**Foldable mini camera quadcopter**

**Who it is for**
- Toy brands and importers who sell it under their own names and reopen the price every year.
- Their customers are families and teenagers who fly indoors, watch the picture on a phone and carry the craft in a pocket.

**Goals**
- Hover for 6 minutes (0.1 h) on a charge, at 3.7 V and about 7 W. It must still climb at half charge.
- Live picture from a fixed nose camera that looks 20° to 35° below level.
- Arms fold and open by hand, and stay where they are put, in flight and in a pocket.
- Each brand gets its own top colour without new tools.

**Limits**
- Take-off mass: 25 g.
- Standing height: 30 mm ±1 mm, to fit the existing gift-box tray.
- Folded: within 80 × 75 mm.
- Open, over the turning propellers: within 115 × 100 mm.
- An arm pushed against either end of its travel takes 5 N at the rotor.
- Survives a flat fall from 1 m onto a hard floor. Indoor use only.

**Must work with**
- The USB Micro-B charging lead already in the pack.
- The existing 2.4 GHz handset, at 30 m.
- The existing clip-on propeller guards, each with an upright tongue 2.0 mm wide on the outer side of a rotor.

**Standards**
- EN 71-1 and EN IEC 62115 for toys. The battery may be reached only with a tool.
- EU radio rules.

**Volume and price**
- 200,000 a year.
- Ex-works cost of the craft, without handset: 9 US dollars at most.

**Our shop**
- Tool room, plastics moulding, printing and painting, wire preparation and assembly lines.
- Suppliers nearby for springs, stampings, turned parts, die castings, rubber, circuit boards, plating, foam, motors, batteries and packaging.

---

## What 25 g and six minutes ask for

Six minutes at 7 W is 0.7 Wh. A 3.7 V, 200 mAh cell holds 0.74 Wh, which is 6.3 minutes with almost no reserve. The cell weighs 5.3 g and four small motors weigh 8.0 g, so over half the mass target is gone before any structure.

Camera, sockets, switch and lamps add 1.2 g. Mouldings, boards and screws add about 14.3 g. The sum is 28.8 g, over the target, so I size for that: 7.2 g of lift per rotor in a hover.

The other load cases are 5 N at the end of an arm (80 N·mm about its hinge) and a 1 m fall, which brings 0.28 J for the craft and 0.05 J for the cell alone.

## Choices at the limits

| Choice | Taken | Alternative | Why it loses |
|---|---|---|---|
| Arms | Fold flat on upright hinges | Fixed | 101 × 89 mm does not go into 80 × 75 mm |
| Open angle | 25° toward the nearer end of the body | Straight out | After a 90° fold the motor axes are 8 mm apart; guard mounts of 4.7 mm radius need 9.4 mm |
| Propeller | 35.6 mm | 46 mm, 23 % less ideal power | With the same gap to the body it spans 121 mm; the limit is 115 mm |
| Cell | 200 mAh | 150 mAh | 0.15 × 3.7 / 7 = 4.8 minutes |
| Motor | Brushed, direct drive | Brushless | Six transistors per motor where a brushed one needs one; the price aim decides |

The hinges stand at x ±18, y ±20 mm, and each motor is 16 mm further out. Folded, front and rear motor axes are 11 mm apart, which leaves 1.6 mm between the guard mounts.

## Rotors without gears

The ideal induced power for 0.070 N on a 35.6 mm disc is 0.38 W, or 1.5 W for four. The remainder of the 7 W covers blade drag, motor losses and electronics.

The motor is a 6 × 14 mm coreless type in a fast winding. It gives the propeller 0.5 mN·m at full throttle and stalls at 1.2 mN·m. I estimate 12 g of lift per rotor on a full cell and 10 g at half charge. Bushes inside the motor carry the thrust, and the propeller is pressed on the 0.8 mm shaft.

Like hands sit on each diagonal. Each propeller turns the way its arm folds, so the motor's reaction presses the arm toward its open stop.

## A hinge with no bought spring

The arm's root is a ring on a 2.9 mm post on the hull, with 0.2 mm of play across and along it. One frame caps all four posts, so each post is held at both ends. A 1.4 × 5 mm screw clamps cap to post and leaves the arm free.

- **Open stop:** a solid pillar in the cap, keyed into the hull's shoulder. It bears up to 3 mm from the hinge axis, so 5 N at the rotor becomes about 26 N there.
- **Folded stop:** a block on the hull.
- **Hold:** a 0.9 mm leaf moulded on the cap presses a cam on the ring. I estimate 16 mN·m to leave a stop, which is 1 N at the rotor and thirteen times the stalled motor's reaction.

## Stacking the body into 30 mm

From the floor up: 7.7 mm under the belly, 1.0 door, 0.55 squeezed foam, 7.5 cell, 0.85 hull ribs, 0.8 flight board, 2.6 space, 0.9 frame deck, 1.0 foam tape and 0.8 video board. That makes 23.7 mm, and the arched canopy closes at about 30.8 mm.

The nose leans 28°, so a camera seated square to it looks 28° down. The canopy is a separate snap-on piece, so a brand's colour changes one moulding. Air enters through ten vents in the door and leaves by three slots in the canopy's tail.

## Pieces

| Pieces | Material | Process | What it asks of the shape |
|---|---|---|---|
| Hull, frame, canopy, cell door | ABS | Injection moulded | Walls of 0.9 to 1.0 mm, draft; slides for the hull's nose and tail and the canopy's latch windows |
| Arms, two of each hand | PA6 | Injection moulded | Fills a motor tube under 0.6 mm at its mouth; one side core |
| Propellers, two of each hand | PA6 | Injection moulded | Fills blades with 0.2 mm edges |
| Feet, 4 | ABS | Injection moulded | Hollow plug |
| Lens bezel | ABS | Injection moulded, chrome plated | Back masked for glue |
| Flight and video boards | FR4 | Etched, placed, reflowed | 0.8 mm thick |
| Pads | Foam | Die cut | Flat outlines, self-adhesive |

At 200,000 a year every plastic piece pays for its mould. That allows the leaf, stops, latches and board guides to be moulded in.

## Bought parts, supply and leads

Bought in are the motors, the cell with its protection circuit, the camera module, two lamps, connectors, a slide switch and seven screws of one size.

Four motors at 0.9 A and the boards draw 3.9 A; the cell gives 5 A. The controller holds the motors to 4.5 A and cuts them when one takes over 1.5 A times the throttle for 0.2 s. A jammed motor takes 2.2 A at full throttle but would stay under a fixed 1.5 A below about two thirds, and could overheat there. With the falling limit, half throttle allows 0.75 A; a jammed motor takes 1.1 A there and a turning one about 0.3 A. The switch is rated at 50 mA, so it only drives a transistor. A charger on the flight board takes 5 V from the Micro-B socket and feeds the cell 200 mA.

Each motor has two 0.4 mm leads. They rise inside the arm's rib, are gripped under the bar, pass round the hinge post and hang in a slack loop before the board, so folding does not pull the joints. Lead colours mark the hand. Two 30 mm wire antennas, a quarter wave at 2.4 GHz, lie apart from each other.

## Assembly and service

1. Fit bezel, camera and flight board in the hull.
2. Push each motor up into its arm against the lip, then press in the foot that holds it.
3. Drop the arms on their posts and solder the leads, with no cell aboard.
4. Lower the frame with the video board, arms open, and drive four screws.
5. Plug in video lead and ribbon, snap on the canopy, press on the propellers.
6. Plug in the cell from below, hook in the door and drive its screw.

The cell changes with one screw. A motor needs the soldering iron, because a plug would not pass the arm.

## Check against the brief

- **Mass 25 g:** missed; estimated 28.8 g. The 3.8 g over is a quarter of all mouldings, boards and screws, and walls of 0.9 mm can't spare it: may the craft weigh 30 g? The model's release waits for the answer.
- **6 minutes, 3.7 V, 7 W:** not shown, and to be tested at 30 g; 6.3 minutes at 7 W if the whole cell is used. The 2 A estimated for a hover is 7.4 W, which empties the cell in 6.0 minutes and leaves no reserve. A lower draw or a larger cell has to be found before release.
- **Climb at half charge:** to be tested; 10 g estimated against 7.5 g per rotor at 30 g.
- **Camera angle:** met, 28° against 20° to 35°. Live picture to be tested.
- **Height:** about 30.8 mm as drawn, against 31 mm at most. Whether the tolerances fit into the last 0.2 mm isn't shown; their stack has to be summed first.
- **Folded size:** met, about 72 × 67 mm against 80 × 75 mm, but only with each side's blades turned parallel by hand.
- **Open size:** met, 101 × 89 mm against 115 × 100 mm.
- **Arms stay put:** to be tested. A crash can still fold an arm, and the play lets it tip up by about 2°.
- **5 N on an arm:** to be tested; yield estimated at 9 N open and 16 N folded.
- **1 m fall:** to be tested. The door may bow by up to 3.8 mm, and its tongue then draws back 0.9 mm and tilts. An overlap of 1.5 mm would leave 0.6 mm at most, too little to keep a lithium cell from a child. The tongue therefore overlaps the floor by 2.5 mm, and about 1 mm stays hooked with the tilt counted.
- **Own colour:** met by the canopy.
- **Micro-B lead:** the socket is fitted, but the tail leans out above it; whether the lead's grip lets the plug seat fully is to be tested. If it doesn't, the tail must be cut back above the socket.
- **30 m range:** to be tested.
- **Guards:** the slot is at least 2.1 mm wide, so the tongue enters; its grip is to be tested.
- **Standards:** the cell is behind a screw. The canopy can be pried off by hand, and a small finger would then reach the cell through the deck's front opening, 13.2 mm wide. A 4 mm strap splits that opening into two gaps of 4.6 mm; the small test finger is 5.6 mm thick. Whether the strap stands a push, and the rest of both toy standards and the EU radio rules, is to be tested.
- **9 dollars:** not costed; the model's release needs a priced parts list. Direct drive, moulded springs and one screw size serve it.
- **200,000 a year:** the processes suit it, but the output isn't shown. Mould cavities, cycle times and assembly time are still to be worked out.

design.py (build123d, millimetres) builds the pieces and their assembly, and ends with product, the parts list, where each made piece names the folder of its shop programs. Its other words: bodies: what moves as one, the first standing still; joins: how the copies of a body hold; joints: a tree, each at 0 in the pose drawn; holds_by: the pair that keeps a setting, or hand, or load; stops: copies that meet at the end of a range; followers: pushed along until they touch; cables: drawn only; order: each copy with the way it comes from, and how far; show: about six seconds of the product at work; limbs: a latch, tab or flap that bends as part of its piece; yearly: how many are made in a year; spec: the ratings, loads, sizes and flows of such a product; turn: leaves its place by turning; drives: what moves each axis; tools: tool points with their payload; balances: it walks, flies, swims or balances. Part 1 of 2:

FILE: design.py
"""Folding mini camera quadcopter. The nose points to -y, the craft's left side to +x."""
import functools
import math

from build123d import *


WALL, HULL_WALL = 0.9, 0.95
DRAFT = 1
RIB_DRAFT = 0.6
GAP = 0.1

# Skeleton
HINGE_X, HINGE_Y = 18, 20
SWEEP = 25  # an open arm points this far toward its end of the body
FOLD = 90
ARM_LENGTH = 16
HEIGHT = 30.7

# Body
BELLY_Z, BELLY_END = 7.7, 25.7
END_LEAN = 28  # nose and tail
FLOOR_Z = BELLY_Z + HULL_WALL
SILL_Z, SILL_FLAT, SILL_RADIUS = 20.9, 20, 28  # the seam between hull and canopy
HULL_TOP = 24
FLANK_RADIUS, FLANK_CENTRE_Z = 80, 25.5
BODY_ROWS = [  # y; half width of the hull; of the canopy; crease x; crease z; camber of the roof
    (-36, 8.6, 8.9, 7.3, 20.2, 0.3),
    (-27, 11.5, 11.9, 8.7, 24.8, 0.6),
    (-18, 12.5, 12.8, 9.7, 27.7, 0.8),
    (-9, 12.8, 13.0, 10.2, 29.3, 0.8),
    (0, 12.9, 13.1, 10.4, 29.9, 0.8),
    (9, 12.8, 13.0, 10.2, 29.7, 1.0),
    (18, 12.4, 12.6, 9.6, 28.5, 1.2),
    (27, 11.4, 11.6, 8.6, 25.8, 1.1),
    (36, 8.6, 8.9, 7.2, 20.4, 0.5),
]
CANOPY_SIDE = [(0, 0), (0.55, 1.6), (0.85, 4), (0.96, 8), (1.05, 14)]  # share of the way out from the crease, drop below it
EYE_X, EYE_Y, EYE_Z = 8.5, -26.6, 24.9
EYE_WIDTH, EYE_LENGTH, EYE_TILT = 2.7, 4.8, 22
CORNER_BLEND, LIP_BLEND = 0.4, 0.4  # the hull's upright corners; the canopy's ends
OUTLET_Y, OUTLET_COUNT, OUTLET_SIZE = 23.5, 3, (8, 1.2)  # the video board's warm air leaves by the canopy's tail

# Shoulders, about the hinge: u along the open arm, v toward the folding side
SHOULDER_ROOT, SHOULDER_TIP, SHOULDER_CORNER = -12, 3.7, 2.9
SHOULDER_SHUT, SHOULDER_OPEN = -4.1, (4.4, 3.7)
CAP_LINE = [(-13, 25.1), (-3, 25.2), (5, 24.4)]
CAP_EDGE, CHEEK_EDGE = 2.2, 1.3
CHEEK_Z, SPLIT_Z, FORK_Z = 16.1, 17.6, 21.9
TRAY_Z = CHEEK_Z + WALL
FORK_BACK = -5.5
POST_D, POST_TOP, POST_SEAT_D = 2.9, 22.6, 3.9
HINGE_PLAY = 0.2  # of the arm's ring, across the post and along it
POST_SOCKET_D = 2.96  # in the cap, a slip fit on the post's drafted top
OPEN_STOP_U, KEY_PLAY, FOLD_STOP_V = (-0.9, 3.05), 0.02, 2.85  # the arm's two stops
CAP_BOSS_D, HEAD_RECESS_D, PIVOT_SEAT_Z = 4.9, 3.2, 23.5

# Detent: a leaf under the cap and a cam on the ring
FINGER_ANGLE, FINGER_TIP_Z, FINGER_ROOT_Z, FINGER_FLARE = 155, 17.8, 24, 0.3
FINGER_R, FINGER_THICK, FINGER_WIDTH = 3, 0.9, 4.8  # it widens to its root, so that it bends evenly
NOSE_WIDTH, NOSE_BEVEL, NOSE_R = 0.7, 0.5, 0.2  # flanks at 45 degrees
CAM_R, CAM_WIDTH, CAM_HEIGHT, CAM_LEAD_IN = 3.6, 4.35, 1.2, 20  # with the hinge's play taken up, it bends the leaf 0.45 between the stops and 0.17 at each

# Screws: 1.4 x 5 thread-forming
SCREW_D, SCREW_LENGTH, HEAD_D, HEAD_HEIGHT = 1.4, 5, 2.7, 1.16
PILOT_D, PILOT_DEPTH, CLEAR_D = 1.1, 4.9, 1.6

# Arm and pod: nylon, as the pod's wall is thinner than ABS fills
ARM_WIDTH, ARM_Z, ARM_TOP, RIDGE_Z, ARM_BEVEL = 5, 17.7, 21.7, 19.7, 3
RING_WALL = 0.8  # toward the channel
RING_RIB_D, RING_RIB_CIRCLE_R, RING_RIB_ANGLES = 0.9, 2.35, (82, 108)
LEAD_GRIP_U, LEAD_GRIP_SLOT, LEAD_GRIP_Z = 6.5, 0.7, (18.3, 19.9)  # a slotted web pinches the two leads in the channel
POD_D, POD_Z, POD_TOP, POD_MOUTH_D = 7.6, 7.8, 25.2, 5.4
POD_RIB_WIDTH, POD_RIB_R = 3.2, 5.1
WIRE_WAY, WIRE_WAY_R = 1.3, 4.1  # inside the rib
WINDOW_Z, WINDOW_HEIGHT = 19.1, 2
MOUNT_WIDTH, MOUNT_SLOT, MOUNT_R, MOUNT_Z, MOUNT_TOP = 4.1, 2.3, 4.7, 16.8, 24
GRIP_LENGTH, BORE_MOUTH_D, MOTOR_PRESS = 2.8, 6.22, 0.04
CRUSH, CRUSH_RIB_WIDTH = 0.2, 0.8  # pointed ribs stand this much too tight across a seat
FOOT_D, TOE_D, TOE_HEIGHT, FLANGE_Z = 5.4, 4, 3, 6.9
FOOT_PRESS, FOOT_SLOT_Z, FOOT_RIBS = 0.06, 8.5, 5

# Motor: coreless 0614, in the fast winding; under the sag of the cell it lifts 12 g when full and 10 g at half charge
MOTOR_D, MOTOR_LENGTH, MOTOR_TOP = 6, 14, 24.4
MOTOR_Z = MOTOR_TOP - MOTOR_LENGTH
SHAFT_D, SHAFT_OUT = 0.8, 5

# Propeller, from the underside of its hub
HUB_D, HUB_Z, HUB_DIMPLE = 3.1, 24.9, (0.8, 0.4)
HUB_BORE, HUB_GRIP_D = 0.795, 0.7  # three flats grip the shaft, whose end stops on the bore's floor
HUB_BORE_DEPTH = MOTOR_TOP + SHAFT_OUT - HUB_Z
HUB_HEIGHT = HEIGHT - HUB_Z
BLADE_Z, BLADE_LAND, BLADE_CAMBER = 3.4, 0.2, 0.05  # the camber is a share of the chord
BLADE_ROWS = [  # radius, chord, angle, thickness; nylon, and as thin as the mould fills
    (0.7, 2.4, 34, 0.9), (3, 3.9, 28, 0.8), (6, 5, 23, 0.7), (9, 5.2, 21, 0.65), (12, 4.7, 20, 0.6),
    (15, 3.5, 19, 0.55), (16.6, 2.4, 18, 0.5), (17.4, 1.5, 18, 0.45), (17.8, 0.6, 18, 0.4),
]

# Nose
LENS_Z = 13.7
BEZEL_D, BEZEL_DEPTH = 12.4, 1.3
SEAT_CONE = END_LEAN + 2  # lets a level slide draw out of the leaning nose
BARREL_D, CAMERA_SIZE, CAMERA_DEPTH = 4.5, 8, 3  # module size
PAD_DEPTH = BEZEL_DEPTH + HULL_WALL

# Cell 751725 with its protection circuit and tape, its bay and its door
CELL_WIDTH, CELL_LENGTH, CELL_HEIGHT, CELL_Y, CELL_PLAY = 17.5, 27, 7.5, -3.5, 0.2
CELL_CIRCUIT, CELL_LEAD_X = (2, 5), 4  # the circuit's length and height
CELL_PAD, PAD_SQUEEZE, PAD_CORNER = (16, 8, 0.8), 0.25, 1
SIDE_RIB_Y, END_RIB_X, END_RIB_TOP, BAY_LEAD_IN = (-5.5, 6), 6.5, 13, 0.35
DOOR_WIDTH, DOOR_FRONT, DOOR_REAR, DOOR_CORNER, DOOR_THICK = 18.4, -19.2, 19.4, 1, 1
DOOR_TOP = BELLY_Z + DOOR_THICK
CELL_Z = DOOR_TOP + CELL_PAD[2] - PAD_SQUEEZE
TONGUE_WIDTH, TONGUE_LENGTH, TONGUE_THICK, DOOR_SWING = 7.6, 2.6, 1.25, 25  # long enough to stay hooked when the door bows
DOOR_SCREW_Y, DOOR_CUP_D, DOOR_SEAT_Z, DOOR_BOSS_TOP = 21.5, 5.2, 8.9, 14.2
DOOR_CUP_TOP = DOOR_SEAT_Z + WALL
VENT_Y, VENT_PITCH, VENT_COUNT, VENT_SIZE = (-12.4, 12.4), 2.6, 5, (9, 1.2)
DOOR_RIB_SIZE, DOOR_RIB_HEIGHT, DOOR_RIB_DRAFT = (37.6, 1.2), 0.6, 3  # between the vents, on the underside

# Flight board and what stands on it
BOARD_WIDTH, BOARD_FRONT, BOARD_REAR, BOARD_THICK, BOARD_Z, BOARD_CORNER = 19, -10, 29.8, 0.8, 17.6, 1
BOARD_TOP = BOARD_Z + BOARD_THICK
BOARD_SCREWS = [(-7, 21.5), (7, 21.5)]
BOARD_BOSS_D = 2.9
GUSSET_Y, TIE_Y, TIE_TOP = BOARD_SCREWS[0][1], -22.5, 11.9  # webs under the shoulders; the board ties the rear pair, the camera pocket and a low rib ahead of the door's tongue the front pair
SWITCH_AT, SWITCH_SIZE, SWITCH_TRAVEL = (-4.4, 27.95), (6.7, 2.6, 1.5), 1.5
KNOB_SIZE = (1.3, 3.5, 0.9)  # it stands 1 out of the tail
CHARGE_AT, CHARGE_SIZE, CHARGE_MOUTH = (4.2, 28.35), (7.4, 5.1, 2.45), (6.9, 5.4, 1.85, 1.1)  # USB Micro-B: widths and heights of the mouth
PLUG_AT, PLUG_SOCKET_SIZE, PLUG_PITCH = (0, 19.4), (8, 7.6, 2), 2  # Molex Pico-Lock 2.0
VIDEO_PLUG_AT, VIDEO_SOCKET_SIZE, VIDEO_PITCH, VIDEO_POLES = (0, 16.25), (6, 4.25, 2.9), 1, 4  # JST SH 1.0, upright
PLUG_SOCKET_WALL, PLUG_PRESS, PLUG_GRIP = 0.3, 0.04, 2
BARO_AT, BARO_FOAM = (0, 0), (5, 5, 2)
FRONT_MOTOR_PAD_X, FRONT_MOTOR_PAD_Y = (6, 7.9), -8.7
REAR_MOTOR_PAD_X, REAR_MOTOR_PAD_Y = 8.2, (16.3, 18.2)
RADIO_PAD = (-8.6, 6.5)
LEAD_D, CELL_LEAD_D, RIBBON_THICK = 0.4, 1, 0.15
SLACK_Z = 13.5  # the motor leads hang down to here in a loop
LEAD_CLAMP, LEAD_CLAMP_AT = (3.4, 3, 3), ((7.3, -9.3), (8.4, 17.2))  # foam that holds them down at their pads, drawn unsqueezed

# Frame deck, latches and lamps
DECK_Z, DECK_WIDTH, DECK_END = 21, 20.4, 23
DECK_TOP = DECK_Z + WALL
DECK_OPENING_X, DECK_OPENING_Y = 6.6, (3, 19.5)
STRAP_WIDTH = 4  # along the middle of the front opening; with the canopy off, it keeps small fingers from the cell
CAP_ROOT_X = 9.7
TAB_Y, TAB_WIDTH, TAB_TIP_Z, TAB_WINDOW, BARB = 16, 3.8, 20.1, (1.8, 1.5), 0.45
BARB_TIP_Z, BARB_TOP = DECK_Z + GAP + BARB, 22.4  # under its tip a ramp at 45 degrees draws the tab down, wherever the window's edge falls
LED_D, LED_HEIGHT, LED_FLANGE, LED_EAR_D, LED_X, LED_Y = 2, 3.3, (2.8, 0.6), 3.6, 8.2, -26.3

# Video board
VIDEO_WIDTH, VIDEO_LENGTH, VIDEO_CORNER = 16, 25, 1
VIDEO_PAD = (14, 5, 1)
VIDEO_Z = DECK_TOP + VIDEO_PAD[2]
LEDGE_Z = VIDEO_Z - PAD_SQUEEZE  # the board is pressed down to its ledges, so that the tape bonds, and then stands on the tape
VIDEO_RIB_Y, RIBBON_SOCKET_Y, ANTENNA_PAD = 9, -11.2, (6.5, 11)
VIDEO_PAD_X, VIDEO_PAD_Y, LED_PAD_X, LED_PAD_Y = (-2.4, -0.8, 0.8, 2.4), 11.2, (2.6, 4.4), -10

BASE = (Align.CENTER, Align.CENTER, Align.MIN)
HANG = (Align.CENTER, Align.CENTER, Align.MAX)


def tan(degrees):
    return math.tan(math.radians(degrees))


def end_y(z):
    """How far nose and tail stand from the middle at a height."""
    return BELLY_END + (z - BELLY_Z) * tan(END_LEAN)


NOSE = Plane((0, -end_y(LENS_Z), LENS_Z), x_dir=(1, 0, 0), z_dir=(0, -1, -tan(END_LEAN)))
CORNERS = {  # side in x, side in y, hand (1: folds and spins anticlockwise), angle of the blades
    "front left": (1, -1, 1, 38),
    "rear right": (-1, 1, 1, 22),
    "front right": (-1, -1, -1, -27),
    "rear left": (1, 1, -1, -20),
}


def hinge(corner):
    sx, sy = CORNERS[corner][:2]
    return Location((sx * HINGE_X, sy * HINGE_Y, 0), (0, 0, 90 - sx * 90 + sx * sy * SWEEP))


def pod(corner, z=0):
    return hinge(corner) * Location((ARM_LENGTH, 0, z))


def both_sides(shape):
    return [shape, shape.mirror(Plane.YZ)]


def four_corners(shape):
    return [*both_sides(shape), *both_sides(shape.mirror(Plane.XZ))]


def at_hinges(shape):
    return four_corners(hinge("front left") * shape)


# ---------------------------------------------------------------- skin

@functools.cache
def canopy_body(inset=0.0):
    """The arched roof and its flanks, running on past the ends and the sill."""
    with BuildPart() as body:
        for k, (y, _, half, crease_x, crease_z, camber) in enumerate(BODY_ROWS):
            before, after = BODY_ROWS[max(k - 1, 0)], BODY_ROWS[min(k + 1, len(BODY_ROWS) - 1)]
            down, inward = (inset * math.hypot(1, (after[i] - before[i]) / (after[0] - before[0])) for i in (4, 2))
            x, z = crease_x - 0.5 * inward, crease_z - 0.95 * down
            side = [(x + (half - inward - x) * share, z - drop) for share, drop in CANOPY_SIDE]
            other = [(-a, b) for a, b in side]
            with BuildSketch(Plane.XZ.offset(-y)):
                with BuildLine():
                    Spline(side)
                    ThreePointArc(side[0], (0, crease_z + camber - down), other[0])
                    Spline(other)
                    Line(other[-1], side[-1])
                make_face()
        loft()
    return body.part


@functools.cache
def between_ends(inset=0.0, floor=BELLY_Z):
    """All that lies above the belly and between the leaning nose and tail."""
    top, back = HEIGHT + 5, inset * math.hypot(1, tan(END_LEAN))
    with BuildPart() as wedge:
        with BuildSketch(Plane.YZ):
            Polygon((back - end_y(floor), floor), (end_y(floor) - back, floor), (end_y(top) - back, top), (back - end_y(top), top), align=None)
        extrude(amount=HINGE_X, both=True)
    return wedge.part


@functools.cache
def above_sill():
    with BuildPart() as above:
        with BuildSketch(Plane.YZ) as side:
            with Locations((0, SILL_Z - SILL_RADIUS)):
                Rectangle(2 * (SILL_FLAT + SILL_RADIUS - 2), 4 * SILL_RADIUS, align=(Align.CENTER, Align.MIN))
                SlotCenterToCenter(2 * SILL_FLAT, 2 * SILL_RADIUS, mode=Mode.SUBTRACT)
        extrude(amount=2 * HINGE_X, both=True)
    return above.part


@functools.cache
def hull_body(inset=0.0):
    """The tub, up to a level above the sill."""
    low, high = BELLY_Z - 1, HULL_TOP + inset
    with BuildPart() as body:
        for y, half, *_ in BODY_ROWS:
            side = [(half - inset - FLANK_RADIUS + math.sqrt(FLANK_RADIUS**2 - (FLANK_CENTRE_Z - z) ** 2), z) for z in (low, (low + high) / 2, high)]
            other = [(-a, b) for a, b in side]
            with BuildSketch(Plane.XZ.offset(-y)):
                with BuildLine():
                    ThreePointArc(side)
                    Line(side[-1], other[-1])
                    ThreePointArc(other)
                    Line(other[0], side[0])
                make_face()
        loft()
        add(between_ends(inset, BELLY_Z + inset), mode=Mode.INTERSECT)
    return body.part


@functools.cache
def hull_outside():
    with BuildPart() as tub:
        add(hull_body())
        fillet([edge for edge in tub.edges() if BELLY_Z + 1 < edge.center().Z < HULL_TOP - 1 and abs(edge.center().Y) > BELLY_END], CORNER_BLEND)
    return tub.part


def shoulder_plan(inset=0.0):
    root, tip, shut = SHOULDER_ROOT - inset, SHOULDER_TIP - inset, SHOULDER_SHUT + inset
    with BuildSketch() as plan:
        Polygon((root, shut), (tip, shut), (tip, SHOULDER_OPEN[1] - inset), (root, SHOULDER_OPEN[0] - inset), align=None)
        fillet(plan.vertices().group_by(Axis.X)[-1], SHOULDER_CORNER - inset)
    return plan.sketch


def outer_edges(face):
    """A shoulder face's edges, less the one at its root."""
    return face.edges().sort_by(Axis.X)[1:]


@functools.cache
def cap_body(inset=0.0, bottom=SPLIT_Z):
    """A shoulder above the cheek, about its hinge."""
    line = [(u, z - inset) for u, z in CAP_LINE]
    with BuildPart() as cap:
        extrude(Plane.XY.offset(bottom) * shoulder_plan(inset), amount=HEIGHT - bottom, taper=DRAFT)
        with BuildSketch(Plane.XZ):
            with BuildLine():
                ThreePointArc(line)
                Polyline(line[-1], (line[-1][0], HEIGHT + 1), (line[0][0], HEIGHT + 1), line[0])
            make_face()
        extrude(amount=ARM_WIDTH + 1, both=True, mode=Mode.SUBTRACT)
        fillet(outer_edges(cap.faces().sort_by(Axis.Z)[-1]), CAP_EDGE - inset)
    return cap.part


@functools.cache
def cheek_body(top=SPLIT_Z):
    """A shoulder's lower cheek, about its hinge."""
    with BuildPart() as cheek:
        extrude(Plane.XY.offset(CHEEK_Z) * shoulder_plan(), amount=top - CHEEK_Z)
        fillet(outer_edges(cheek.faces().sort_by(Axis.Z)[0]), CHEEK_EDGE)
    return cheek.part


def opening_up(sketch, z0, z1, draft=DRAFT):
    """A pocket that has the sketch's size at z0 and widens toward z1."""
    with BuildPart() as pocket:
        with BuildSketch(Plane.XY.offset(z1)):
            add(sketch)
            offset(amount=(z1 - z0) * tan(draft), kind=Kind.INTERSECTION)
        extrude(amount=z0 - z1, taper=draft)
    return pocket.part.solid()


def rib(x0, x1, y0, y1, z0, z1, draft=RIB_DRAFT):
    """A block that has these sizes at z0 and narrows toward z1."""
    with BuildPart() as block:
        with BuildSketch(Plane.XY.offset(z0)):
            with Locations(((x0 + x1) / 2, (y0 + y1) / 2)):
                Rectangle(abs(x1 - x0), abs(y1 - y0))
        extrude(amount=z1 - z0, taper=draft)
    return block.part


def turned(*outline):
    """A solid of revolution about z from (radius, z) points."""
    with BuildPart() as solid:
        with BuildSketch(Plane.XZ):
            Polygon(*outline, align=None)
        revolve(axis=Axis.Z)
    return solid.part


def pointed_rib(tip, back, start, end, width=CRUSH_RIB_WIDTH):
    """An upright crush rib on the +x side of a seat, with a lead-in at its start."""
    with BuildPart() as crush:
        with BuildSketch(Plane.XZ):
            Polygon((back, start), (tip, start + math.copysign(width, end - start)), (tip, end), (back, end), align=None)
        extrude(amount=width / 2, both=True)
        with BuildSketch(Plane.XY.offset(start)):
            Polygon((tip, 0), (back, width / 2), (back, -width / 2), align=None)
        extrude(amount=end - start, mode=Mode.INTERSECT)
    return crush.part


def pilot_hole(top):
    r = PILOT_D / 2
    return turned((0, top - PILOT_DEPTH), (r - 0.03, top - PILOT_DEPTH), (r + 0.02, top - 0.3), (r + 0.2, top), (r + 0.2, top + 0.1), (0, top + 0.1))


# ---------------------------------------------------------------- hull

def hinge_post():
    r, seat = POST_D / 2, POST_SEAT_D / 2
    with BuildPart() as post:
        add(turned((0, TRAY_Z - GAP), (seat, TRAY_Z - GAP), (seat, ARM_Z), (r + 0.02, ARM_Z), (r - 0.026, POST_TOP - 0.3), (r - 0.2, POST_TOP), (0, POST_TOP)))
        add(pilot_hole(POST_TOP), mode=Mode.SUBTRACT)
    return post.part


def fold_stop():
    """A block on the cheek that the folded arm presses against the back of the cap's fork."""
    with BuildPart() as block:
        add(rib(FORK_BACK + 2 * KEY_PLAY, -ARM_WIDTH / 2, FOLD_STOP_V, ARM_WIDTH, TRAY_Z - GAP, RIDGE_Z))
        chamfer(block.edges().group_by(Axis.Z)[-1].sort_by(Axis.X)[0], 0.4)
        add(cheek_body(HULL_TOP), mode=Mode.INTERSECT)
    return block.part


def lens_seat():
    """The bezel's recess and the hole for the lens barrel."""
    r, hole = BEZEL_D / 2 + 0.05, BARREL_D / 2 + 0.05
    return NOSE * turned((0, 0), (r, 0), (r - BEZEL_DEPTH * tan(SEAT_CONE), -BEZEL_DEPTH), (hole + HULL_WALL * tan(SEAT_CONE), -BEZEL_DEPTH), (hole, -PAD_DEPTH), (0, -PAD_DEPTH))


def tail_windows(reach=36):
    """Slots for the switch knob and the charging socket."""
    inner = CHARGE_AT[1] - 1
    with BuildPart() as windows:
        with BuildSketch(Plane.XZ.offset(-inner)):
            with Locations((SWITCH_AT[0], BOARD_TOP)):
                Rectangle(KNOB_SIZE[0] + SWITCH_TRAVEL + 4 * GAP, SWITCH_SIZE[2] + 3 * GAP, align=(Align.CENTER, Align.MIN))
            with Locations((CHARGE_AT[0], BOARD_Z - CHARGE_SIZE[2] / 2)):
                Rectangle(CHARGE_SIZE[0] + 4 * GAP, CHARGE_SIZE[2] + 4 * GAP)
        extrude(amount=inner - reach)
    return windows.part


def door_plan(play=0.0):
    with BuildSketch() as plan:
        with Locations((0, (DOOR_FRONT + DOOR_REAR) / 2)):
            RectangleRounded(DOOR_WIDTH + 2 * play, DOOR_REAR - DOOR_FRONT + 2 * play, DOOR_CORNER + play)
        with Locations((0, DOOR_SCREW_Y - DOOR_CUP_D / 2)):
            SlotCenterToCenter(DOOR_CUP_D, DOOR_CUP_D + 2 * play, rotation=90)
    return plan.sketch


@functools.cache
def cell_bay():
    """The hatch in the belly, the room of the cell with its lead-in, and the seat of the door's cup."""
    cup = DOOR_CUP_D / 2 + GAP / 2
    with BuildPart() as bay:
        for z, play in ((FLOOR_Z, CELL_PLAY + GAP + BAY_LEAD_IN), (CELL_Z, CELL_PLAY + GAP), (CELL_Z + CELL_HEIGHT, CELL_PLAY)):
            with BuildSketch(Plane.XY.offset(z)):
                with Locations((0, CELL_Y)):
                    Rectangle(min(CELL_WIDTH + 2 * play, DOOR_WIDTH + GAP), CELL_LENGTH + 2 * play)
        loft(ruled=True)
        extrude(Plane.XY.offset(DOOR_TOP) * door_plan(GAP), amount=-2 * DOOR_THICK)
        with Locations((0, DOOR_SCREW_Y, FLOOR_Z)):
            Cone(cup, cup - GAP / 2, DOOR_CUP_TOP - FLOOR_Z, align=BASE)
        add(Pos(0, DOOR_SCREW_Y, DOOR_CUP_TOP) * Rot(180, 0, 0) * pilot_hole(0))
    return bay.part


def hull_fittings():
    """Ribs and bosses that stand in the tub."""
    foot = FLOOR_Z - GAP
    guide_x, pocket_x = BOARD_WIDTH / 2 + GAP, CAMERA_SIZE / 2 + GAP
    cup, boss = DOOR_CUP_D / 2 + WALL + GAP, BOARD_BOSS_D / 2
    with BuildPart() as fittings:
        for y in SIDE_RIB_Y:  # they bridge the cell, carry the board and guide it
            add(rib(-HINGE_X, HINGE_X, y - 0.55, y + 0.55, foot, BOARD_Z))
            add(both_sides(rib(guide_x, HINGE_X, y - 0.4, y + 0.4, BOARD_Z, BOARD_TOP)))
        for way in (-1, 1):
            y = CELL_Y + way * CELL_LENGTH / 2
            add(both_sides(rib(END_RIB_X, HINGE_X, y, y + way * (WALL + CELL_PLAY + GAP), foot, END_RIB_TOP)))
        with Locations((0, DOOR_SCREW_Y)):
            add(turned((0, foot), (cup, foot), (cup - GAP, DOOR_CUP_TOP + WALL), (boss + GAP / 2, DOOR_CUP_TOP + WALL), (boss, DOOR_BOSS_TOP), (0, DOOR_BOSS_TOP)))
        for y, x in ((-GUSSET_Y, pocket_x + WALL / 2), (GUSSET_Y, BOARD_SCREWS[1][0] + PILOT_D)):
            add(both_sides(rib(x, HINGE_X, y - 0.55, y + 0.55, foot, TRAY_Z - GAP)))
        add(rib(-pocket_x - WALL / 2, pocket_x + WALL / 2, TIE_Y - 0.5, TIE_Y + 0.5, foot, TIE_TOP))
        with Locations([(x, y, foot) for x, y in BOARD_SCREWS]):
            Cone(BOARD_BOSS_D / 2 + 0.1, BOARD_BOSS_D / 2, BOARD_Z - foot, align=BASE)
        with Locations(BOARD_SCREWS):
            add(pilot_hole(BOARD_Z), mode=Mode.SUBTRACT)
        with BuildSketch(NOSE):  # the pad behind the bezel
            with Locations((0, -BEZEL_D / 2)):
                SlotCenterToCenter(BEZEL_D, BEZEL_D + 2 * WALL, rotation=90)
        extrude(amount=-PAD_DEPTH)
        add(both_sides(rib(pocket_x, pocket_x + WALL + GAP, -end_y(HULL_TOP), -GUSSET_Y, foot, LENS_Z + 2)))  # camera pocket
        add(hull_body(WALL / 2), mode=Mode.INTERSECT)
    return fittings.part


def end_plates():
    """Nose and tail rise above the sill into the canopy's open ends."""
    with BuildPart() as plates:
        add(canopy_body(WALL + GAP))
        add(between_ends(WALL / 2 + 1, FLOOR_Z), mode=Mode.SUBTRACT)
    return plates.part


@functools.cache
def make_hull(side_holes=True):
    with BuildPart() as hull:
        add(hull_outside())
        add(above_sill().cut(end_plates()), mode=Mode.SUBTRACT)
        add(at_hinges(cheek_body()))
        add(hull_body(HULL_WALL), mode=Mode.SUBTRACT)
        add(at_hinges(opening_up(shoulder_plan(-GAP), SPLIT_Z, HULL_TOP)), mode=Mode.SUBTRACT)
        add(at_hinges(opening_up(shoulder_plan(WALL), TRAY_Z, SPLIT_Z + 1)), mode=Mode.SUBTRACT)
        add([*at_hinges(hinge_post()), *at_hinges(fold_stop())])
        add(hull_fittings())
        add(cell_bay(), mode=Mode.SUBTRACT)
        if side_holes:
            add([lens_seat(), tail_windows()], mode=Mode.SUBTRACT)
    return hull.part


@functools.cache
def make_cell_door():
    """Its tongue hooks over the floor at the nose end, and one screw in a cup holds the other.
    It carries the cell in a hard landing, so its vents and ribs run lengthwise."""
    top, root, cup = DOOR_TOP + TONGUE_THICK, DOOR_FRONT + DOOR_THICK, DOOR_CUP_D / 2 - GAP / 2
    tip, head = DOOR_FRONT - TONGUE_LENGTH, HEAD_RECESS_D / 2 - GAP
    with BuildPart() as door:
        extrude(Plane.XY.offset(BELLY_Z) * door_plan(), amount=DOOR_THICK)
        with BuildSketch(Plane.YZ):
            Polygon((root, DOOR_TOP), (root - 0.5, top), (tip, top), (tip, DOOR_TOP + 0.3), (tip + 0.5, DOOR_TOP), align=None)
        extrude(amount=TONGUE_WIDTH / 2, both=True)
        with Locations((0, DOOR_SCREW_Y)):
            add(turned((0, DOOR_TOP), (cup, DOOR_TOP), (cup - GAP, DOOR_CUP_TOP - 0.3), (cup - 0.4, DOOR_CUP_TOP), (0, DOOR_CUP_TOP)))
            add(turned((0, BELLY_Z), (head + GAP / 2, BELLY_Z), (head, DOOR_SEAT_Z), (CLEAR_D / 2, DOOR_SEAT_Z), (CLEAR_D / 2, DOOR_CUP_TOP), (0, DOOR_CUP_TOP)), mode=Mode.SUBTRACT)
        with BuildSketch(Plane.XY.offset(BELLY_Z)):
            with Locations([(0, y) for y in VENT_Y]), GridLocations(VENT_PITCH, 0, VENT_COUNT, 1):
                SlotOverall(*VENT_SIZE, rotation=90)
        extrude(amount=DOOR_THICK, taper=3, mode=Mode.SUBTRACT)
        with BuildSketch(Plane.XY.offset(BELLY_Z)):
            with Locations((0, (DOOR_FRONT + DOOR_REAR) / 2)), GridLocations(VENT_PITCH, 0, VENT_COUNT - 1, 1):
                SlotOverall(*DOOR_RIB_SIZE, rotation=90)
        extrude(amount=-DOOR_RIB_HEIGHT, taper=DOOR_RIB_DRAFT)
    return door.part


# ---------------------------------------------------------------- frame

def detent_finger():
    """A leaf that hangs from the cap; its nose presses a flank of the cam, and so the arm, toward its stop."""
    nose, blade = NOSE_WIDTH / 2, FINGER_WIDTH - 2 * NOSE_BEVEL - NOSE_WIDTH / 2
    rows = [(FINGER_TIP_Z, nose, 0), (ARM_Z + CAM_HEIGHT - GAP, nose, 0), (RIDGE_Z, blade / 3, 0), (FINGER_ROOT_Z, blade, 0),
            (FINGER_ROOT_Z + 0.7 * FINGER_FLARE, blade, 0.3 * FINGER_FLARE), (FINGER_ROOT_Z + FINGER_FLARE + GAP, blade, FINGER_FLARE)]
    with BuildPart() as finger:
        for z, reach, flare in rows:
            grow = (z - FINGER_TIP_Z) * tan(RIB_DRAFT) + flare
            face, back, near, far = FINGER_R - grow, FINGER_R + FINGER_THICK + grow, -nose - grow, reach + grow
            with BuildSketch(Plane.XY.offset(z)) as section:
                Polygon((face, near), (face + NOSE_BEVEL, near - NOSE_BEVEL), (back, near - NOSE_BEVEL), (back, far + NOSE_BEVEL), (face + NOSE_BEVEL, far + NOSE_BEVEL), (face, far), align=None)
                fillet(section.vertices().group_by(Axis.X)[0], NOSE_R)
        loft(ruled=True)
    return finger.part.rotate(Axis.Z, FINGER_ANGLE)


def head_recess():
    r = HEAD_RECESS_D / 2
    return turned((0, PIVOT_SEAT_Z), (r - GAP, PIVOT_SEAT_Z), (r, PIVOT_SEAT_Z + 1.4), (r + 0.5, PIVOT_SEAT_Z + 2.4), (0, PIVOT_SEAT_Z + 2.4))


@functools.cache
def cap_outside():
    """The front left shoulder above its cheek, in place, ending inside the canopy."""
    with BuildPart() as cap:
        add(hinge("front left") * cap_body())
        above = rib(CAP_ROOT_X, 2 * HINGE_X, -2 * HINGE_Y, 0, DECK_Z, HEIGHT, DRAFT)
        below = rib(DECK_WIDTH / 2, 2 * HINGE_X, -2 * HINGE_Y, 0, DECK_Z, SPLIT_Z - 1, DRAFT)
        add(above.fuse(below), mode=Mode.INTERSECT)
    return cap.part


def open_stop():
    """The closed wall's end is a solid pillar, tied to the screw's boss above and keyed into the cheek's rim below."""
    with BuildPart() as pillar:
        add(cap_body(WALL / 2))
        extrude(Plane.XY.offset(SPLIT_Z) * shoulder_plan(WALL + KEY_PLAY), amount=TRAY_Z + GAP / 2 - SPLIT_Z, taper=8)
        add(rib(OPEN_STOP_U[0], ARM_LENGTH, -ARM_LENGTH, -CLEAR_D / 2, HEIGHT, SPLIT_Z - 1, DRAFT), mode=Mode.INTERSECT)
    return pillar.part


def fork():
    """The room in which the arm swings; its closed side follows the arm's, so that the arm bears close under the cap."""
    low, ring = SPLIT_Z - 1, ARM_WIDTH / 2 + GAP
    with BuildPart() as room:
        for back, draft, mode in ((FORK_BACK, DRAFT, Mode.ADD), (SHOULDER_ROOT, ARM_BEVEL, Mode.INTERSECT)):
            add(rib(back, ARM_LENGTH, -ARM_WIDTH / 2 - (RIDGE_Z - low) * tan(draft), ARM_LENGTH, low, FORK_Z, draft), mode=mode)
        add(rib(OPEN_STOP_U[1], ARM_WIDTH, -ARM_WIDTH, 0, low, FORK_Z, DRAFT))
        add(turned((0, low), (ring + GAP, low), (ring, FORK_Z), (0, FORK_Z)))
    return room.part


def shoulder_cap():
    place, thrust = hinge("front left"), ARM_TOP + HINGE_PLAY
    root_wall = rib(0, CAP_ROOT_X + WALL + GAP, -2 * HINGE_Y, 0, HEIGHT, DECK_Z, DRAFT)
    with BuildPart() as cap:
        add(cap_outside())
        add((place * cap_body(WALL, SPLIT_Z - GAP)).cut(root_wall), mode=Mode.SUBTRACT)
        add(place * open_stop())
        add(place * fork(), mode=Mode.SUBTRACT)
        boss = turned((0, thrust), (CAP_BOSS_D / 2 - 0.1, thrust), (CAP_BOSS_D / 2, HEIGHT), (0, HEIGHT))
        add([place * (shape & cap_body(WALL / 2, SPLIT_Z - GAP)) for shape in (boss, detent_finger())])
        socket, clear = POST_SOCKET_D / 2, CLEAR_D / 2
        add(place * turned((0, thrust), (socket + GAP, thrust), (socket, thrust + GAP), (socket, POST_TOP), (clear, POST_TOP), (clear, HEIGHT), (0, HEIGHT)), mode=Mode.SUBTRACT)
        add(place * head_recess(), mode=Mode.SUBTRACT)
    return cap.part


@functools.cache
def deck_plate():
    """The plate that ties the four caps together."""
    with BuildPart() as deck:
        with BuildSketch(Plane.XY.offset(DECK_Z)):
            RectangleRounded(DECK_WIDTH, 2 * DECK_END, 2)
            with Locations([(side * LED_X, (LED_Y - DECK_END + 2) / 2) for side in (-1, 1)]):
                SlotCenterToCenter(-LED_Y - DECK_END + 2, LED_EAR_D, rotation=90)
            with Locations([(side * LED_X, LED_Y) for side in (-1, 1)]):
                Circle(LED_D / 2 + 0.02, mode=Mode.SUBTRACT)
            with GridLocations(0, sum(DECK_OPENING_Y), 1, 2):
                RectangleRounded(2 * DECK_OPENING_X, DECK_OPENING_Y[1] - DECK_OPENING_Y[0], 1, mode=Mode.SUBTRACT)
            with Locations((0, -sum(DECK_OPENING_Y) / 2)):
                Rectangle(STRAP_WIDTH, DECK_OPENING_Y[1] - DECK_OPENING_Y[0] + 1)
        extrude(amount=WALL)
    return deck.part


@functools.cache
def make_frame():
    tip, guide = DECK_OPENING_X - GAP - BARB, VIDEO_WIDTH / 2 + GAP
    with BuildPart() as barb:  # catches a canopy tab
        with BuildSketch(Plane.XZ.offset(TAB_Y)):
            Polygon((tip, BARB_TIP_Z), (DECK_OPENING_X, DECK_Z), (DECK_OPENING_X + WALL, DECK_TOP), (DECK_OPENING_X, BARB_TOP), (tip, BARB_TIP_Z + GAP), align=None)
        extrude(amount=TAB_WINDOW[0] / 2 - GAP, both=True)
    with BuildPart() as frame:
        add(deck_plate())
        add(four_corners(shoulder_cap()))
        add(four_corners(barb.part))
        # Ledges and guides of the video board
        add(four_corners(rib(guide - 1, guide + WALL, VIDEO_RIB_Y, VIDEO_RIB_Y + WALL, DECK_TOP, LEDGE_Z)))
        add(four_corners(rib(guide, guide + WALL - GAP, VIDEO_RIB_Y + 0.05, VIDEO_RIB_Y + WALL - 0.05, LEDGE_Z, VIDEO_Z + BOARD_THICK)))
    return frame.part


# ---------------------------------------------------------------- canopy

def diamond(width, length):
    with BuildSketch() as outline:
        Polygon((width / 2, 0), (0, length / 2), (-width / 2, 0), (0, -length / 2), align=None)
    return outline.sketch


@functools.cache
def eye():
    """A diamond opening in a faceted recess."""
    face = Plane((EYE_X, EYE_Y, EYE_Z), x_dir=(1, 0, -tan(EYE_TILT)), z_dir=(tan(EYE_TILT), -tan(EYE_TILT), 1))
    with BuildPart() as cut:
        loft([face.offset(-0.65) * diamond(EYE_WIDTH - 0.4, EYE_LENGTH - 0.4), face.offset(0.5) * Pos(0.7, 0.4) * diamond(2.5 * EYE_WIDTH, 1.9 * EYE_LENGTH)], ruled=True)
        add(Pos(EYE_X, EYE_Y) * opening_up(diamond(EYE_WIDTH - 0.2, EYE_LENGTH - 0.4), EYE_Z - 3, EYE_Z + 2, 2))
    return cut.part


def latch_windows(reach=DECK_OPENING_X + 1):
    """The windows in the four tabs."""
    with BuildPart() as window:
        with BuildSketch(Plane.YZ.offset(DECK_OPENING_X - 2 * WALL)):
            with Locations((-TAB_Y, BARB_TIP_Z - BARB + 0.03)):
                Rectangle(*TAB_WINDOW, align=(Align.CENTER, Align.MIN))
        extrude(amount=reach - DECK_OPENING_X + 2 * WALL)
    return four_corners(window.part)


def outlets():
    with BuildPart() as slots:
        with BuildSketch(Plane.XY.offset(HEIGHT)):
            with Locations((0, OUTLET_Y)), GridLocations(0, VENT_PITCH, 1, OUTLET_COUNT):
                SlotOverall(*OUTLET_SIZE)
        extrude(amount=HULL_TOP - HEIGHT, taper=DRAFT)
    return slots.part


@functools.cache
def canopy_outside():
    with BuildPart() as shell:
        add(canopy_body())
        add(between_ends(), mode=Mode.INTERSECT)
        ends = shell.faces().filter_by(GeomType.PLANE).filter_by(lambda face: abs(face.center().Y) > BELLY_END)
        fillet([edge for face in ends for edge in face.edges().sort_by(Axis.Z)[1:]], LIP_BLEND)
    return shell.part


@functools.cache
def make_canopy(side_holes=True):
    face = DECK_OPENING_X - GAP + (HEIGHT - DECK_Z) * tan(RIB_DRAFT)
    with BuildPart() as tab:
        add(rib(face - WALL - 0.2, face, -TAB_Y - TAB_WIDTH / 2, -TAB_Y + TAB_WIDTH / 2, HEIGHT, TAB_TIP_Z))
        chamfer(tab.edges().group_by(Axis.Z)[0].sort_by(Axis.X)[-1], BARB)
    with BuildPart() as canopy:
        add(canopy_outside())
        add(above_sill(), mode=Mode.INTERSECT)
        add(canopy_body(WALL), mode=Mode.SUBTRACT)
        add([shape & canopy_body(WALL / 2) for shape in four_corners(tab.part)])
        inboard = rib(0, CAP_ROOT_X - GAP, -2 * HINGE_Y, 0, HEIGHT, SPLIT_Z - 1)
        add(four_corners((hinge("front left") * cap_body(-GAP)).cut(inboard)), mode=Mode.SUBTRACT)
        add([*both_sides(eye()), outlets()], mode=Mode.SUBTRACT)
        if side_holes:
            add(latch_windows(), mode=Mode.SUBTRACT)
    return canopy.part


# ---------------------------------------------------------------- arm, foot, propeller

def pod_r(z):
    return POD_D / 2 - abs(z - RIDGE_Z) * tan(RIB_DRAFT)


def bore_r(z):
    share = (z - POD_Z) / (MOTOR_TOP - GRIP_LENGTH - POD_Z)
    return (BORE_MOUTH_D + (MOTOR_D - MOTOR_PRESS - BORE_MOUTH_D) * share) / 2


def pod_window(reach=MOUNT_R + 1):
    """One side core opens the pod's outer wall and the wire way into the arm; tweezers guide the leads through both."""
    with BuildPart() as core:
        for width, depth, height in ((WIRE_WAY - 0.2, reach + POD_RIB_R + 1, WINDOW_HEIGHT), (MOUNT_SLOT - 0.4, reach - 2, WINDOW_HEIGHT + 2 * GAP)):
            with BuildSketch(Plane.YZ.offset(ARM_LENGTH + reach)):
                with Locations((0, WINDOW_Z)):
                    grow = 2 * depth * tan(RIB_DRAFT)
                    Rectangle(width + grow, height + grow)
            extrude(amount=-depth, taper=RIB_DRAFT)
    return core.part


def pod_outside():
    """Tube, wire rib and guard mount, about the motor's axis."""
    with BuildPart() as mount:
        add(turned((0, MOUNT_Z), (MOUNT_R - 0.15, MOUNT_Z), (MOUNT_R, RIDGE_Z), (pod_r(MOUNT_TOP) - GAP, MOUNT_TOP), (0, MOUNT_TOP)))
        cheeks = [rib(1, 2 * MOUNT_R, -MOUNT_WIDTH / 2, MOUNT_WIDTH / 2, RIDGE_Z, z, DRAFT) for z in (POD_Z, POD_TOP)]
        add(cheeks[0].fuse(cheeks[1]), mode=Mode.INTERSECT)
        add(rib(0, 2 * MOUNT_R, -MOUNT_SLOT / 2, MOUNT_SLOT / 2, POD_TOP, MOUNT_Z + 1), mode=Mode.SUBTRACT)
    with BuildPart() as outside:
        with BuildSketch(Plane.XZ) as side:
            Polygon((0, POD_Z), *[(pod_r(z), z) for z in (POD_Z, RIDGE_Z, POD_TOP)], (0, POD_TOP), align=None)
            fillet(side.vertices().group_by(Axis.Y)[-1].sort_by(Axis.X)[-1], 0.3)
        revolve(axis=Axis.Z)
        for z in (POD_Z, POD_TOP):
            with BuildSketch(Plane.XY.offset(RIDGE_Z)):
                with Locations((-POD_RIB_R, 0)):
                    RectangleRounded(POD_RIB_R - 1, POD_RIB_WIDTH, 0.6, align=(Align.MIN, Align.CENTER))
            extrude(amount=z - RIDGE_Z, taper=RIB_DRAFT)
        add(mount.part)
    return outside.part


def pod_bore():
    """The motor's seat under the lip, and the wire way beside it."""
    r, mouth = (MOTOR_D - MOTOR_PRESS) / 2, POD_MOUTH_D / 2
    with BuildPart() as bore:
        add(turned((0, POD_Z), (bore_r(POD_Z) + GAP, POD_Z), (bore_r(POD_Z + 0.3), POD_Z + 0.3), (r, MOTOR_TOP - GRIP_LENGTH), (r, MOTOR_TOP), (mouth, MOTOR_TOP), (mouth, POD_TOP), (0, POD_TOP)))
        add(rib(-WIRE_WAY_R - GAP, -1, -WIRE_WAY / 2 - GAP, WIRE_WAY / 2 + GAP, POD_Z, WINDOW_Z + WINDOW_HEIGHT / 2 + 0.3))
    return bore.part


def crush_rib():
    """Grips the motor's can without draft."""
    return pointed_rib((MOTOR_D - CRUSH) / 2, BORE_MOUTH_D / 2 + GAP, MOTOR_Z + GAP, MOTOR_TOP + GAP)


def ring_bore():
    """It has the same draft as the post."""
    r = (POST_D + HINGE_PLAY) / 2
    return turned((0, ARM_Z), (r + 0.12, ARM_Z), (r + 0.018, ARM_Z + 0.2), (r - 0.02, ARM_TOP), (0, ARM_TOP))


def detent_cam():
    """Its two flanks lie at 45 degrees to the leaf at the two stops."""
    with BuildPart() as cam:
        with Locations((0, 0, ARM_Z)):
            Cone(CAM_R, CAM_R - CAM_HEIGHT * tan(CAM_LEAD_IN), CAM_HEIGHT, align=BASE)
        add(rib(0, ARM_WIDTH, -CAM_WIDTH / 2, CAM_WIDTH / 2, ARM_Z, ARM_Z + CAM_HEIGHT, CAM_LEAD_IN), mode=Mode.INTERSECT)
    return cam.part.rotate(Axis.Z, FINGER_ANGLE - FOLD / 2)


def arm_groove():
    """The channel under the bar, with the web that grips the leads."""
    half, ring, slot = ARM_WIDTH / 2, POST_D / 2 + RING_WALL, LEAD_GRIP_SLOT / 2
    low, high = LEAD_GRIP_Z
    with BuildPart() as web:
        add(rib(LEAD_GRIP_U - WALL / 2, LEAD_GRIP_U + WALL / 2, -half, half, ARM_TOP, low, DRAFT))
        with BuildSketch(Plane.YZ):
            side = [(slot + 0.5, low), (slot + 0.01, low + 0.5), (slot - 0.01, high)]
            Polygon(*side, *[(-v, z) for v, z in side[::-1]], align=None)
        extrude(amount=ARM_LENGTH, mode=Mode.SUBTRACT)
    with BuildPart() as groove:
        add(rib(1, ARM_LENGTH - POD_RIB_R, WALL - half, half - WALL, ARM_Z, ARM_TOP - WALL, DRAFT))
        add([turned((0, ARM_Z), (ring, ARM_Z), (ring + GAP, ARM_TOP), (0, ARM_TOP)), web.part], mode=Mode.SUBTRACT)
    return groove.part


@functools.cache
def make_arm_ccw(side_holes=True):
    """Front left and rear right."""
    with BuildPart() as arm:
        with BuildSketch(Plane.XY.offset(RIDGE_Z)) as bar:
            with Locations((ARM_LENGTH / 2, 0)):
                SlotCenterToCenter(ARM_LENGTH, ARM_WIDTH)
        extrude(amount=ARM_TOP - RIDGE_Z, taper=ARM_BEVEL)
        chamfer(arm.edges().group_by(Axis.Z)[-1], 0.2)
        extrude(bar.sketch, amount=ARM_Z - RIDGE_Z)
        add(detent_cam())
        with Locations([Rot(0, 0, angle) * Pos(RING_RIB_CIRCLE_R, 0, ARM_Z) for angle in RING_RIB_ANGLES]):
            Cone(RING_RIB_D / 2, RING_RIB_D / 2 - GAP / 2, ARM_TOP - ARM_Z - 0.3, align=BASE)
        with Locations((ARM_LENGTH, 0)):
            add(pod_outside())
            add(pod_bore(), mode=Mode.SUBTRACT)
            with PolarLocations(0, 4, start_angle=45):
                add(crush_rib())
        add(ring_bore(), mode=Mode.SUBTRACT)
        add(arm_groove(), mode=Mode.SUBTRACT)
        if side_holes:
            add(pod_window(), mode=Mode.SUBTRACT)
    return arm.part


def make_arm_cw():
    with BuildPart() as arm:
        add(mirror(make_arm_ccw(), Plane.XZ, mode=Mode.PRIVATE))
    return arm.part

@functools.cache
def make_foot():
    """A stepped plug: its spigot holds the motor up against the pod's lip."""
    toe, foot, flange = TOE_D / 2, FOOT_D / 2, pod_r(POD_Z)
    grip = [(bore_r(z) + FOOT_PRESS / 2, z) for z in (POD_Z, MOTOR_Z - 0.4)]
    with BuildPart() as plug:
        with BuildSketch(Plane.XZ) as side:
            Polygon((0, 0), (toe - 0.05, 0), (toe, TOE_HEIGHT), (foot - 0.05, TOE_HEIGHT), (foot, FLANGE_Z), (flange, FLANGE_Z), (flange, POD_Z),
                    *grip, (grip[1][0] - 0.2, MOTOR_Z), (0, MOTOR_Z), align=None)
            for z, radius in ((0, 1.7), (TOE_HEIGHT, 0.5), (FLANGE_Z, 0.75)):
                fillet(side.vertices().filter_by_position(Axis.Y, z - 0.01, z + 0.01).sort_by(Axis.X)[-1], radius)
        revolve(axis=Axis.Z)
        with BuildPart() as lid:  # closes the wire rib
            with BuildSketch(Plane.XY.offset(POD_Z)):
                with Locations((pod_r(POD_Z) - POD_D / 2 - POD_RIB_R, 0)):
                    RectangleRounded(POD_RIB_R - 1, POD_RIB_WIDTH - 0.25, 0.7, align=(Align.MIN, Align.CENTER))
            extrude(amount=FLANGE_Z + GAP - POD_Z)
            fillet(lid.edges().group_by(Axis.Z)[0], 0.6)
        # Crush ribs, key, core and slot for the leads
        with PolarLocations(0, FOOT_RIBS):
            add(pointed_rib(bore_r(POD_Z + 1) + CRUSH / 2, MOTOR_D / 2 - GAP, MOTOR_Z - GAP, POD_Z))
        add(rib(-WIRE_WAY_R + GAP, -foot, -WIRE_WAY / 2, WIRE_WAY / 2, POD_Z, FOOT_SLOT_Z))
        cup = grip[1][0] - WALL
        add(turned((0, WALL + GAP), (toe - 1.4, WALL + GAP), (toe - WALL - 0.05, 1.7), (toe - WALL, TOE_HEIGHT + WALL), (foot - WALL - 0.05, TOE_HEIGHT + WALL + 0.3),
                   (foot - WALL, POD_Z), (cup - 0.05, POD_Z + 0.3), (cup, MOTOR_Z), (0, MOTOR_Z)), mode=Mode.SUBTRACT)
        add(rib(-POD_RIB_R, 0, -WIRE_WAY / 2 - GAP, WIRE_WAY / 2 + GAP, MOTOR_Z, FOOT_SLOT_Z, DRAFT), mode=Mode.SUBTRACT)
    return plug.part


def hub_bore():
    r = HUB_BORE / 2
    with BuildPart() as bore:
        with BuildSketch():
            Circle(r)
            RegularPolygon(HUB_GRIP_D / 2, 3, major_radius=False, mode=Mode.INTERSECT)
        extrude(amount=HUB_BORE_DEPTH)
        Cone(r + 0.2, HUB_GRIP_D / 2 - 0.05, 0.5, align=BASE)
    return bore.part


def blade_line(chord, angle, edge, middle):
    """Trailing edge, middle and leading edge of an arc that lies so far above a section's camber line."""
    run, rise = chord / 2 * math.cos(math.radians(angle)), chord / 2 * math.sin(math.radians(angle))
    return (-run, BLADE_Z - rise + edge), (0, BLADE_Z + BLADE_CAMBER * chord + middle), (run, BLADE_Z + rise + edge)


@functools.cache
def make_propeller_ccw():
    with BuildPart() as blade:
        for radius, chord, angle, thick in BLADE_ROWS:
            back, face = (blade_line(chord, angle, side * BLADE_LAND / 2, side * thick / 2) for side in (1, -1))
            with BuildSketch(Plane.YZ.offset(radius)):
                with BuildLine():
                    ThreePointArc(back)
                    Line(back[-1], face[-1])
                    Spline(face[::-1])
                    Line(face[0], back[0])
                make_face()
        loft()
    r, dimple, floor = HUB_D / 2, HUB_DIMPLE[0] / 2, HUB_HEIGHT - HUB_DIMPLE[1]
    with BuildPart() as propeller:
        with BuildSketch(Plane.XZ) as side:
            Polygon((0, 0), (r - 0.05, 0), (r, BLADE_Z - 1.3), (r, HUB_HEIGHT), (dimple, HUB_HEIGHT), (dimple - 0.05, floor), (0, floor), align=None)
            fillet(side.vertices().group_by(Axis.Y)[-1].sort_by(Axis.X)[-1], 1.1)
        revolve(axis=Axis.Z)
        with PolarLocations(0, 2):
            add(blade.part)
        add(hub_bore(), mode=Mode.SUBTRACT)
    return propeller.part


def make_propeller_cw():
    with BuildPart() as propeller:
        add(mirror(make_propeller_ccw(), Plane.XZ, mode=Mode.PRIVATE))
    return propeller.part


# ---------------------------------------------------------------- bezel, boards, pads

def make_bezel():
    """A bead, a cone, a flat ring and a step round the lens; z = 0 is the nose's face."""
    r, hole = BEZEL_D / 2, BARREL_D / 2 + 0.05
    with BuildPart() as bezel:
        with BuildSketch(Plane.XZ):
            with BuildLine():
                Polyline((r, 0), (r - BEZEL_DEPTH * tan(SEAT_CONE), -BEZEL_DEPTH), (hole, -BEZEL_DEPTH), (hole, -0.4), (3.1, -0.4), (3.15, -0.25), (4.8, -0.25), (5.4, 0.1), (5.55, 0.1), (5.65, 0))
                ThreePointArc((5.65, 0), (r - 0.28, 0.2), (r, 0))
            make_face()
        revolve(axis=Axis.Z)
    return bezel.part


def make_flight_board():
    with BuildPart() as board:
        with BuildSketch():
            with Locations((0, (BOARD_FRONT + BOARD_REAR) / 2)):
                RectangleRounded(BOARD_WIDTH, BOARD_REAR - BOARD_FRONT, BOARD_CORNER)
            with Locations(BOARD_SCREWS):
                Circle(CLEAR_D / 2, mode=Mode.SUBTRACT)
        extrude(amount=BOARD_THICK)
    return board.part


def make_video_board():
    with BuildPart() as board:
        with BuildSketch():
            RectangleRounded(VIDEO_WIDTH, VIDEO_LENGTH, VIDEO_CORNER)
        extrude(amount=BOARD_THICK)
    return board.part


def foam_pad(width, length, thick):
    with BuildPart() as pad:
        with BuildSketch():
            RectangleRounded(width, length, PAD_CORNER)
        extrude(amount=thick)
    return pad.part


def make_cell_pad():
    return foam_pad(*CELL_PAD)


def make_video_pad():
    return foam_pad(*VIDEO_PAD)


def make_lead_clamp():
    return foam_pad(*LEAD_CLAMP)


def make_sensor_foam():
    return foam_pad(*BARO_FOAM)


# ---------------------------------------------------------------- bought parts

def make_motor_can():
    """Shell, end cap, and the magnet on its tube with two bronze bushes."""
    r, hole, top = MOTOR_D / 2, SHAFT_D / 2 + 0.02, MOTOR_LENGTH
    with BuildPart() as can:
        with BuildSketch(Plane.XZ) as side:
            Polygon((0, 0), (r, 0), (r, top), (hole, top), (hole, top - 1.5), (0.7, top - 1.5), (0.7, 5.5), (hole, 5.5), (hole, 4), (2.1, 4), (2.1, top - 0.8),
                    (r - 0.3, top - 0.8), (r - 0.3, 2), (1, 2), (1, 0.8), (0, 0.8), align=None)
            chamfer(side.vertices().group_by(Axis.X)[-1], 0.2)
        revolve(axis=Axis.Z)
    return can.part


def make_motor_rotor():
    """Shaft, commutator and bell winding."""
    r, top = SHAFT_D / 2, MOTOR_LENGTH + SHAFT_OUT
    with BuildPart() as rotor:
        add(turned((0, 0.85), (0.7, 0.85), (0.7, 2.6), (2.55, 2.6), (2.55, MOTOR_LENGTH - 1.5), (2.25, MOTOR_LENGTH - 1.5), (2.25, 3.4), (0.7, 3.4), (0.7, 3.95), (r, 3.95),
                   (r, top - 0.15), (r - 0.15, top), (0, top)))
    return rotor.part


def make_screw():
    r = SCREW_D / 2
    with BuildPart() as screw:
        with BuildSketch(Plane.XZ) as side:
            Polygon((0, -SCREW_LENGTH), (0.15, -SCREW_LENGTH), (r, 1.1 - SCREW_LENGTH), (r, 0), (HEAD_D / 2, 0), (HEAD_D / 2, HEAD_HEIGHT), (0, HEAD_HEIGHT), align=None)
            fillet(side.vertices().group_by(Axis.Y)[-1].sort_by(Axis.X)[-1], 0.5)
        revolve(axis=Axis.Z)
        for angle in (0, 90):
            with BuildSketch(Plane.XZ.rotated((0, 0, angle))):
                Polygon((-0.85, HEAD_HEIGHT), (-0.3, 0.35), (0.3, 0.35), (0.85, HEAD_HEIGHT), align=None)
            extrude(amount=0.19, both=True, mode=Mode.SUBTRACT)
    return screw.part


def make_camera():
    """Lens barrel on its sensor holder; z = 0 is the nose's face."""
    r = BARREL_D / 2
    with BuildPart() as camera:
        with Locations((0, 0, -PAD_DEPTH)):
            Box(CAMERA_SIZE, CAMERA_SIZE, CAMERA_DEPTH, align=HANG)
        with BuildSketch(Plane.XZ):
            with BuildLine():
                Polyline((0, -0.7), (0, -PAD_DEPTH), (r, -PAD_DEPTH), (r, -0.65), (r - 0.15, -0.5), (1.7, -0.5), (1.6, -0.75), (1.3, -0.75), (1.1, -1))
                TangentArc((0, -0.7), (1.1, -1), tangent=(1, 0))
            make_face()
        revolve(axis=Axis.Z)
    return camera.part


def make_cell():
    """The pouch, 25 long, and the taped circuit on its end."""
    with BuildPart() as cell:
        with Locations((0, -CELL_CIRCUIT[0] / 2, 0)):
            Box(CELL_WIDTH, CELL_LENGTH - CELL_CIRCUIT[0], CELL_HEIGHT, align=BASE)
        Box(CELL_WIDTH, CELL_LENGTH, CELL_CIRCUIT[1], align=BASE)
        fillet(cell.edges().filter_by(Axis.Y).filter_by(lambda edge: edge.length > CELL_LENGTH / 2 and abs(edge.center().Z - CELL_CIRCUIT[1]) > 1), 1.5)
    return cell.part


def make_led():
    with BuildPart() as led:
        Cylinder(LED_D / 2, LED_HEIGHT, align=BASE)
        fillet(led.edges().sort_by(Axis.Z)[-1], LED_D / 2 - GAP)
        Cylinder(LED_FLANGE[0] / 2, LED_FLANGE[1], align=HANG)
        with Locations((0, 0, -LED_FLANGE[1])), GridLocations(1.3, 0, 2, 1):
            Box(0.4, 0.4, 1, align=HANG)
    return led.part


def make_switch_case():
    with BuildPart() as case:
        Box(*SWITCH_SIZE, align=BASE)
        with Locations((0, SWITCH_SIZE[1] / 2, SWITCH_SIZE[2] / 2)):
            Box(KNOB_SIZE[0] + SWITCH_TRAVEL, 2, KNOB_SIZE[2] + 0.06, mode=Mode.SUBTRACT)
            with Locations((0, -1, 0)):
                Box(KNOB_SIZE[0] + SWITCH_TRAVEL + 1.6, 0.86, KNOB_SIZE[2] + 0.06, mode=Mode.SUBTRACT)
    return case.part


def make_switch_knob():
    with BuildPart() as knob:
        with Locations((0, SWITCH_SIZE[1] / 2 - 1, SWITCH_SIZE[2] / 2)):
            Box(KNOB_SIZE[0] + 1.5, 0.8, KNOB_SIZE[2])
            Box(KNOB_SIZE[0], KNOB_SIZE[1] + 1, KNOB_SIZE[2], align=(Align.CENTER, Align.MIN, Align.CENTER))
    return knob.part


def socket(size, pitch, poles):
    """A shrouded header with its mouth toward +y."""
    (width, length, height), wall = size, PLUG_SOCKET_WALL
    with BuildPart() as header:
        Box(*size, align=BASE)
        with BuildSketch(Plane.XZ.offset(-length / 2)):
            with Locations((0, height / 2)):
                Rectangle(width - 2 * wall, height - 2 * wall)
            with Locations((0, height - wall)):  # keyway
                Rectangle(pitch / 2, 2 * wall)
        extrude(amount=0.6 * length, mode=Mode.SUBTRACT)
        with BuildSketch(Plane.XZ.offset(0.1 * length)):
            with Locations((0, height / 2)), GridLocations(pitch, 0, poles, 1):
                Rectangle(pitch / 4, pitch / 4)
        extrude(amount=-0.4 * length)
    return header.part


def plug(size, pitch, poles):
    """The keyed plug of such a header, pushed home."""
    (width, length, height), wall = size, PLUG_SOCKET_WALL
    with BuildPart() as housing:
        with BuildSketch(Plane.XZ.offset(0.1 * length)):
            with Locations((0, height / 2)):
                Rectangle(width - 2 * wall + PLUG_PRESS, height - 2 * wall + PLUG_PRESS)
            with Locations((0, height - wall)):
                Rectangle(pitch / 2 - GAP, wall)
        extrude(amount=-0.6 * length - PLUG_GRIP)
        with BuildSketch(Plane.XZ.offset(0.1 * length)):
            with Locations((0, height / 2)), GridLocations(pitch, 0, poles, 1):
                Rectangle(pitch / 4, pitch / 4)
        extrude(amount=-0.45 * length, mode=Mode.SUBTRACT)
    return housing.part


def make_cell_socket():
    return socket(PLUG_SOCKET_SIZE, PLUG_PITCH, 2)


def make_cell_plug():
    return plug(PLUG_SOCKET_SIZE, PLUG_PITCH, 2)


def make_video_socket():
    return socket(VIDEO_SOCKET_SIZE, VIDEO_PITCH, VIDEO_POLES)


def make_video_plug():
    return plug(VIDEO_SOCKET_SIZE, VIDEO_PITCH, VIDEO_POLES)


def make_charge_socket():
    """USB Micro-B receptacle with its mouth toward +y."""
    (width, length, height), (wide, narrow, deep, straight) = CHARGE_SIZE, CHARGE_MOUTH
    top = (height + deep) / 2
    side = [(narrow / 2, top - deep), (wide / 2, top - straight), (wide / 2, top)]
    with BuildPart() as receptacle:
        Box(*CHARGE_SIZE, align=BASE)
        with BuildSketch(Plane.XZ.offset(-length / 2)):
            Polygon(*side, *[(-x, z) for x, z in side[::-1]], align=None)
        extrude(amount=3.5, mode=Mode.SUBTRACT)
        with Locations((0, 0, top - 0.6)):  # the tongue
            Box(5, length - 1.6, 0.6)
    return receptacle.part


CCW, CW = ([corner for corner, row in CORNERS.items() if row[2] == hand] for hand in (1, -1))
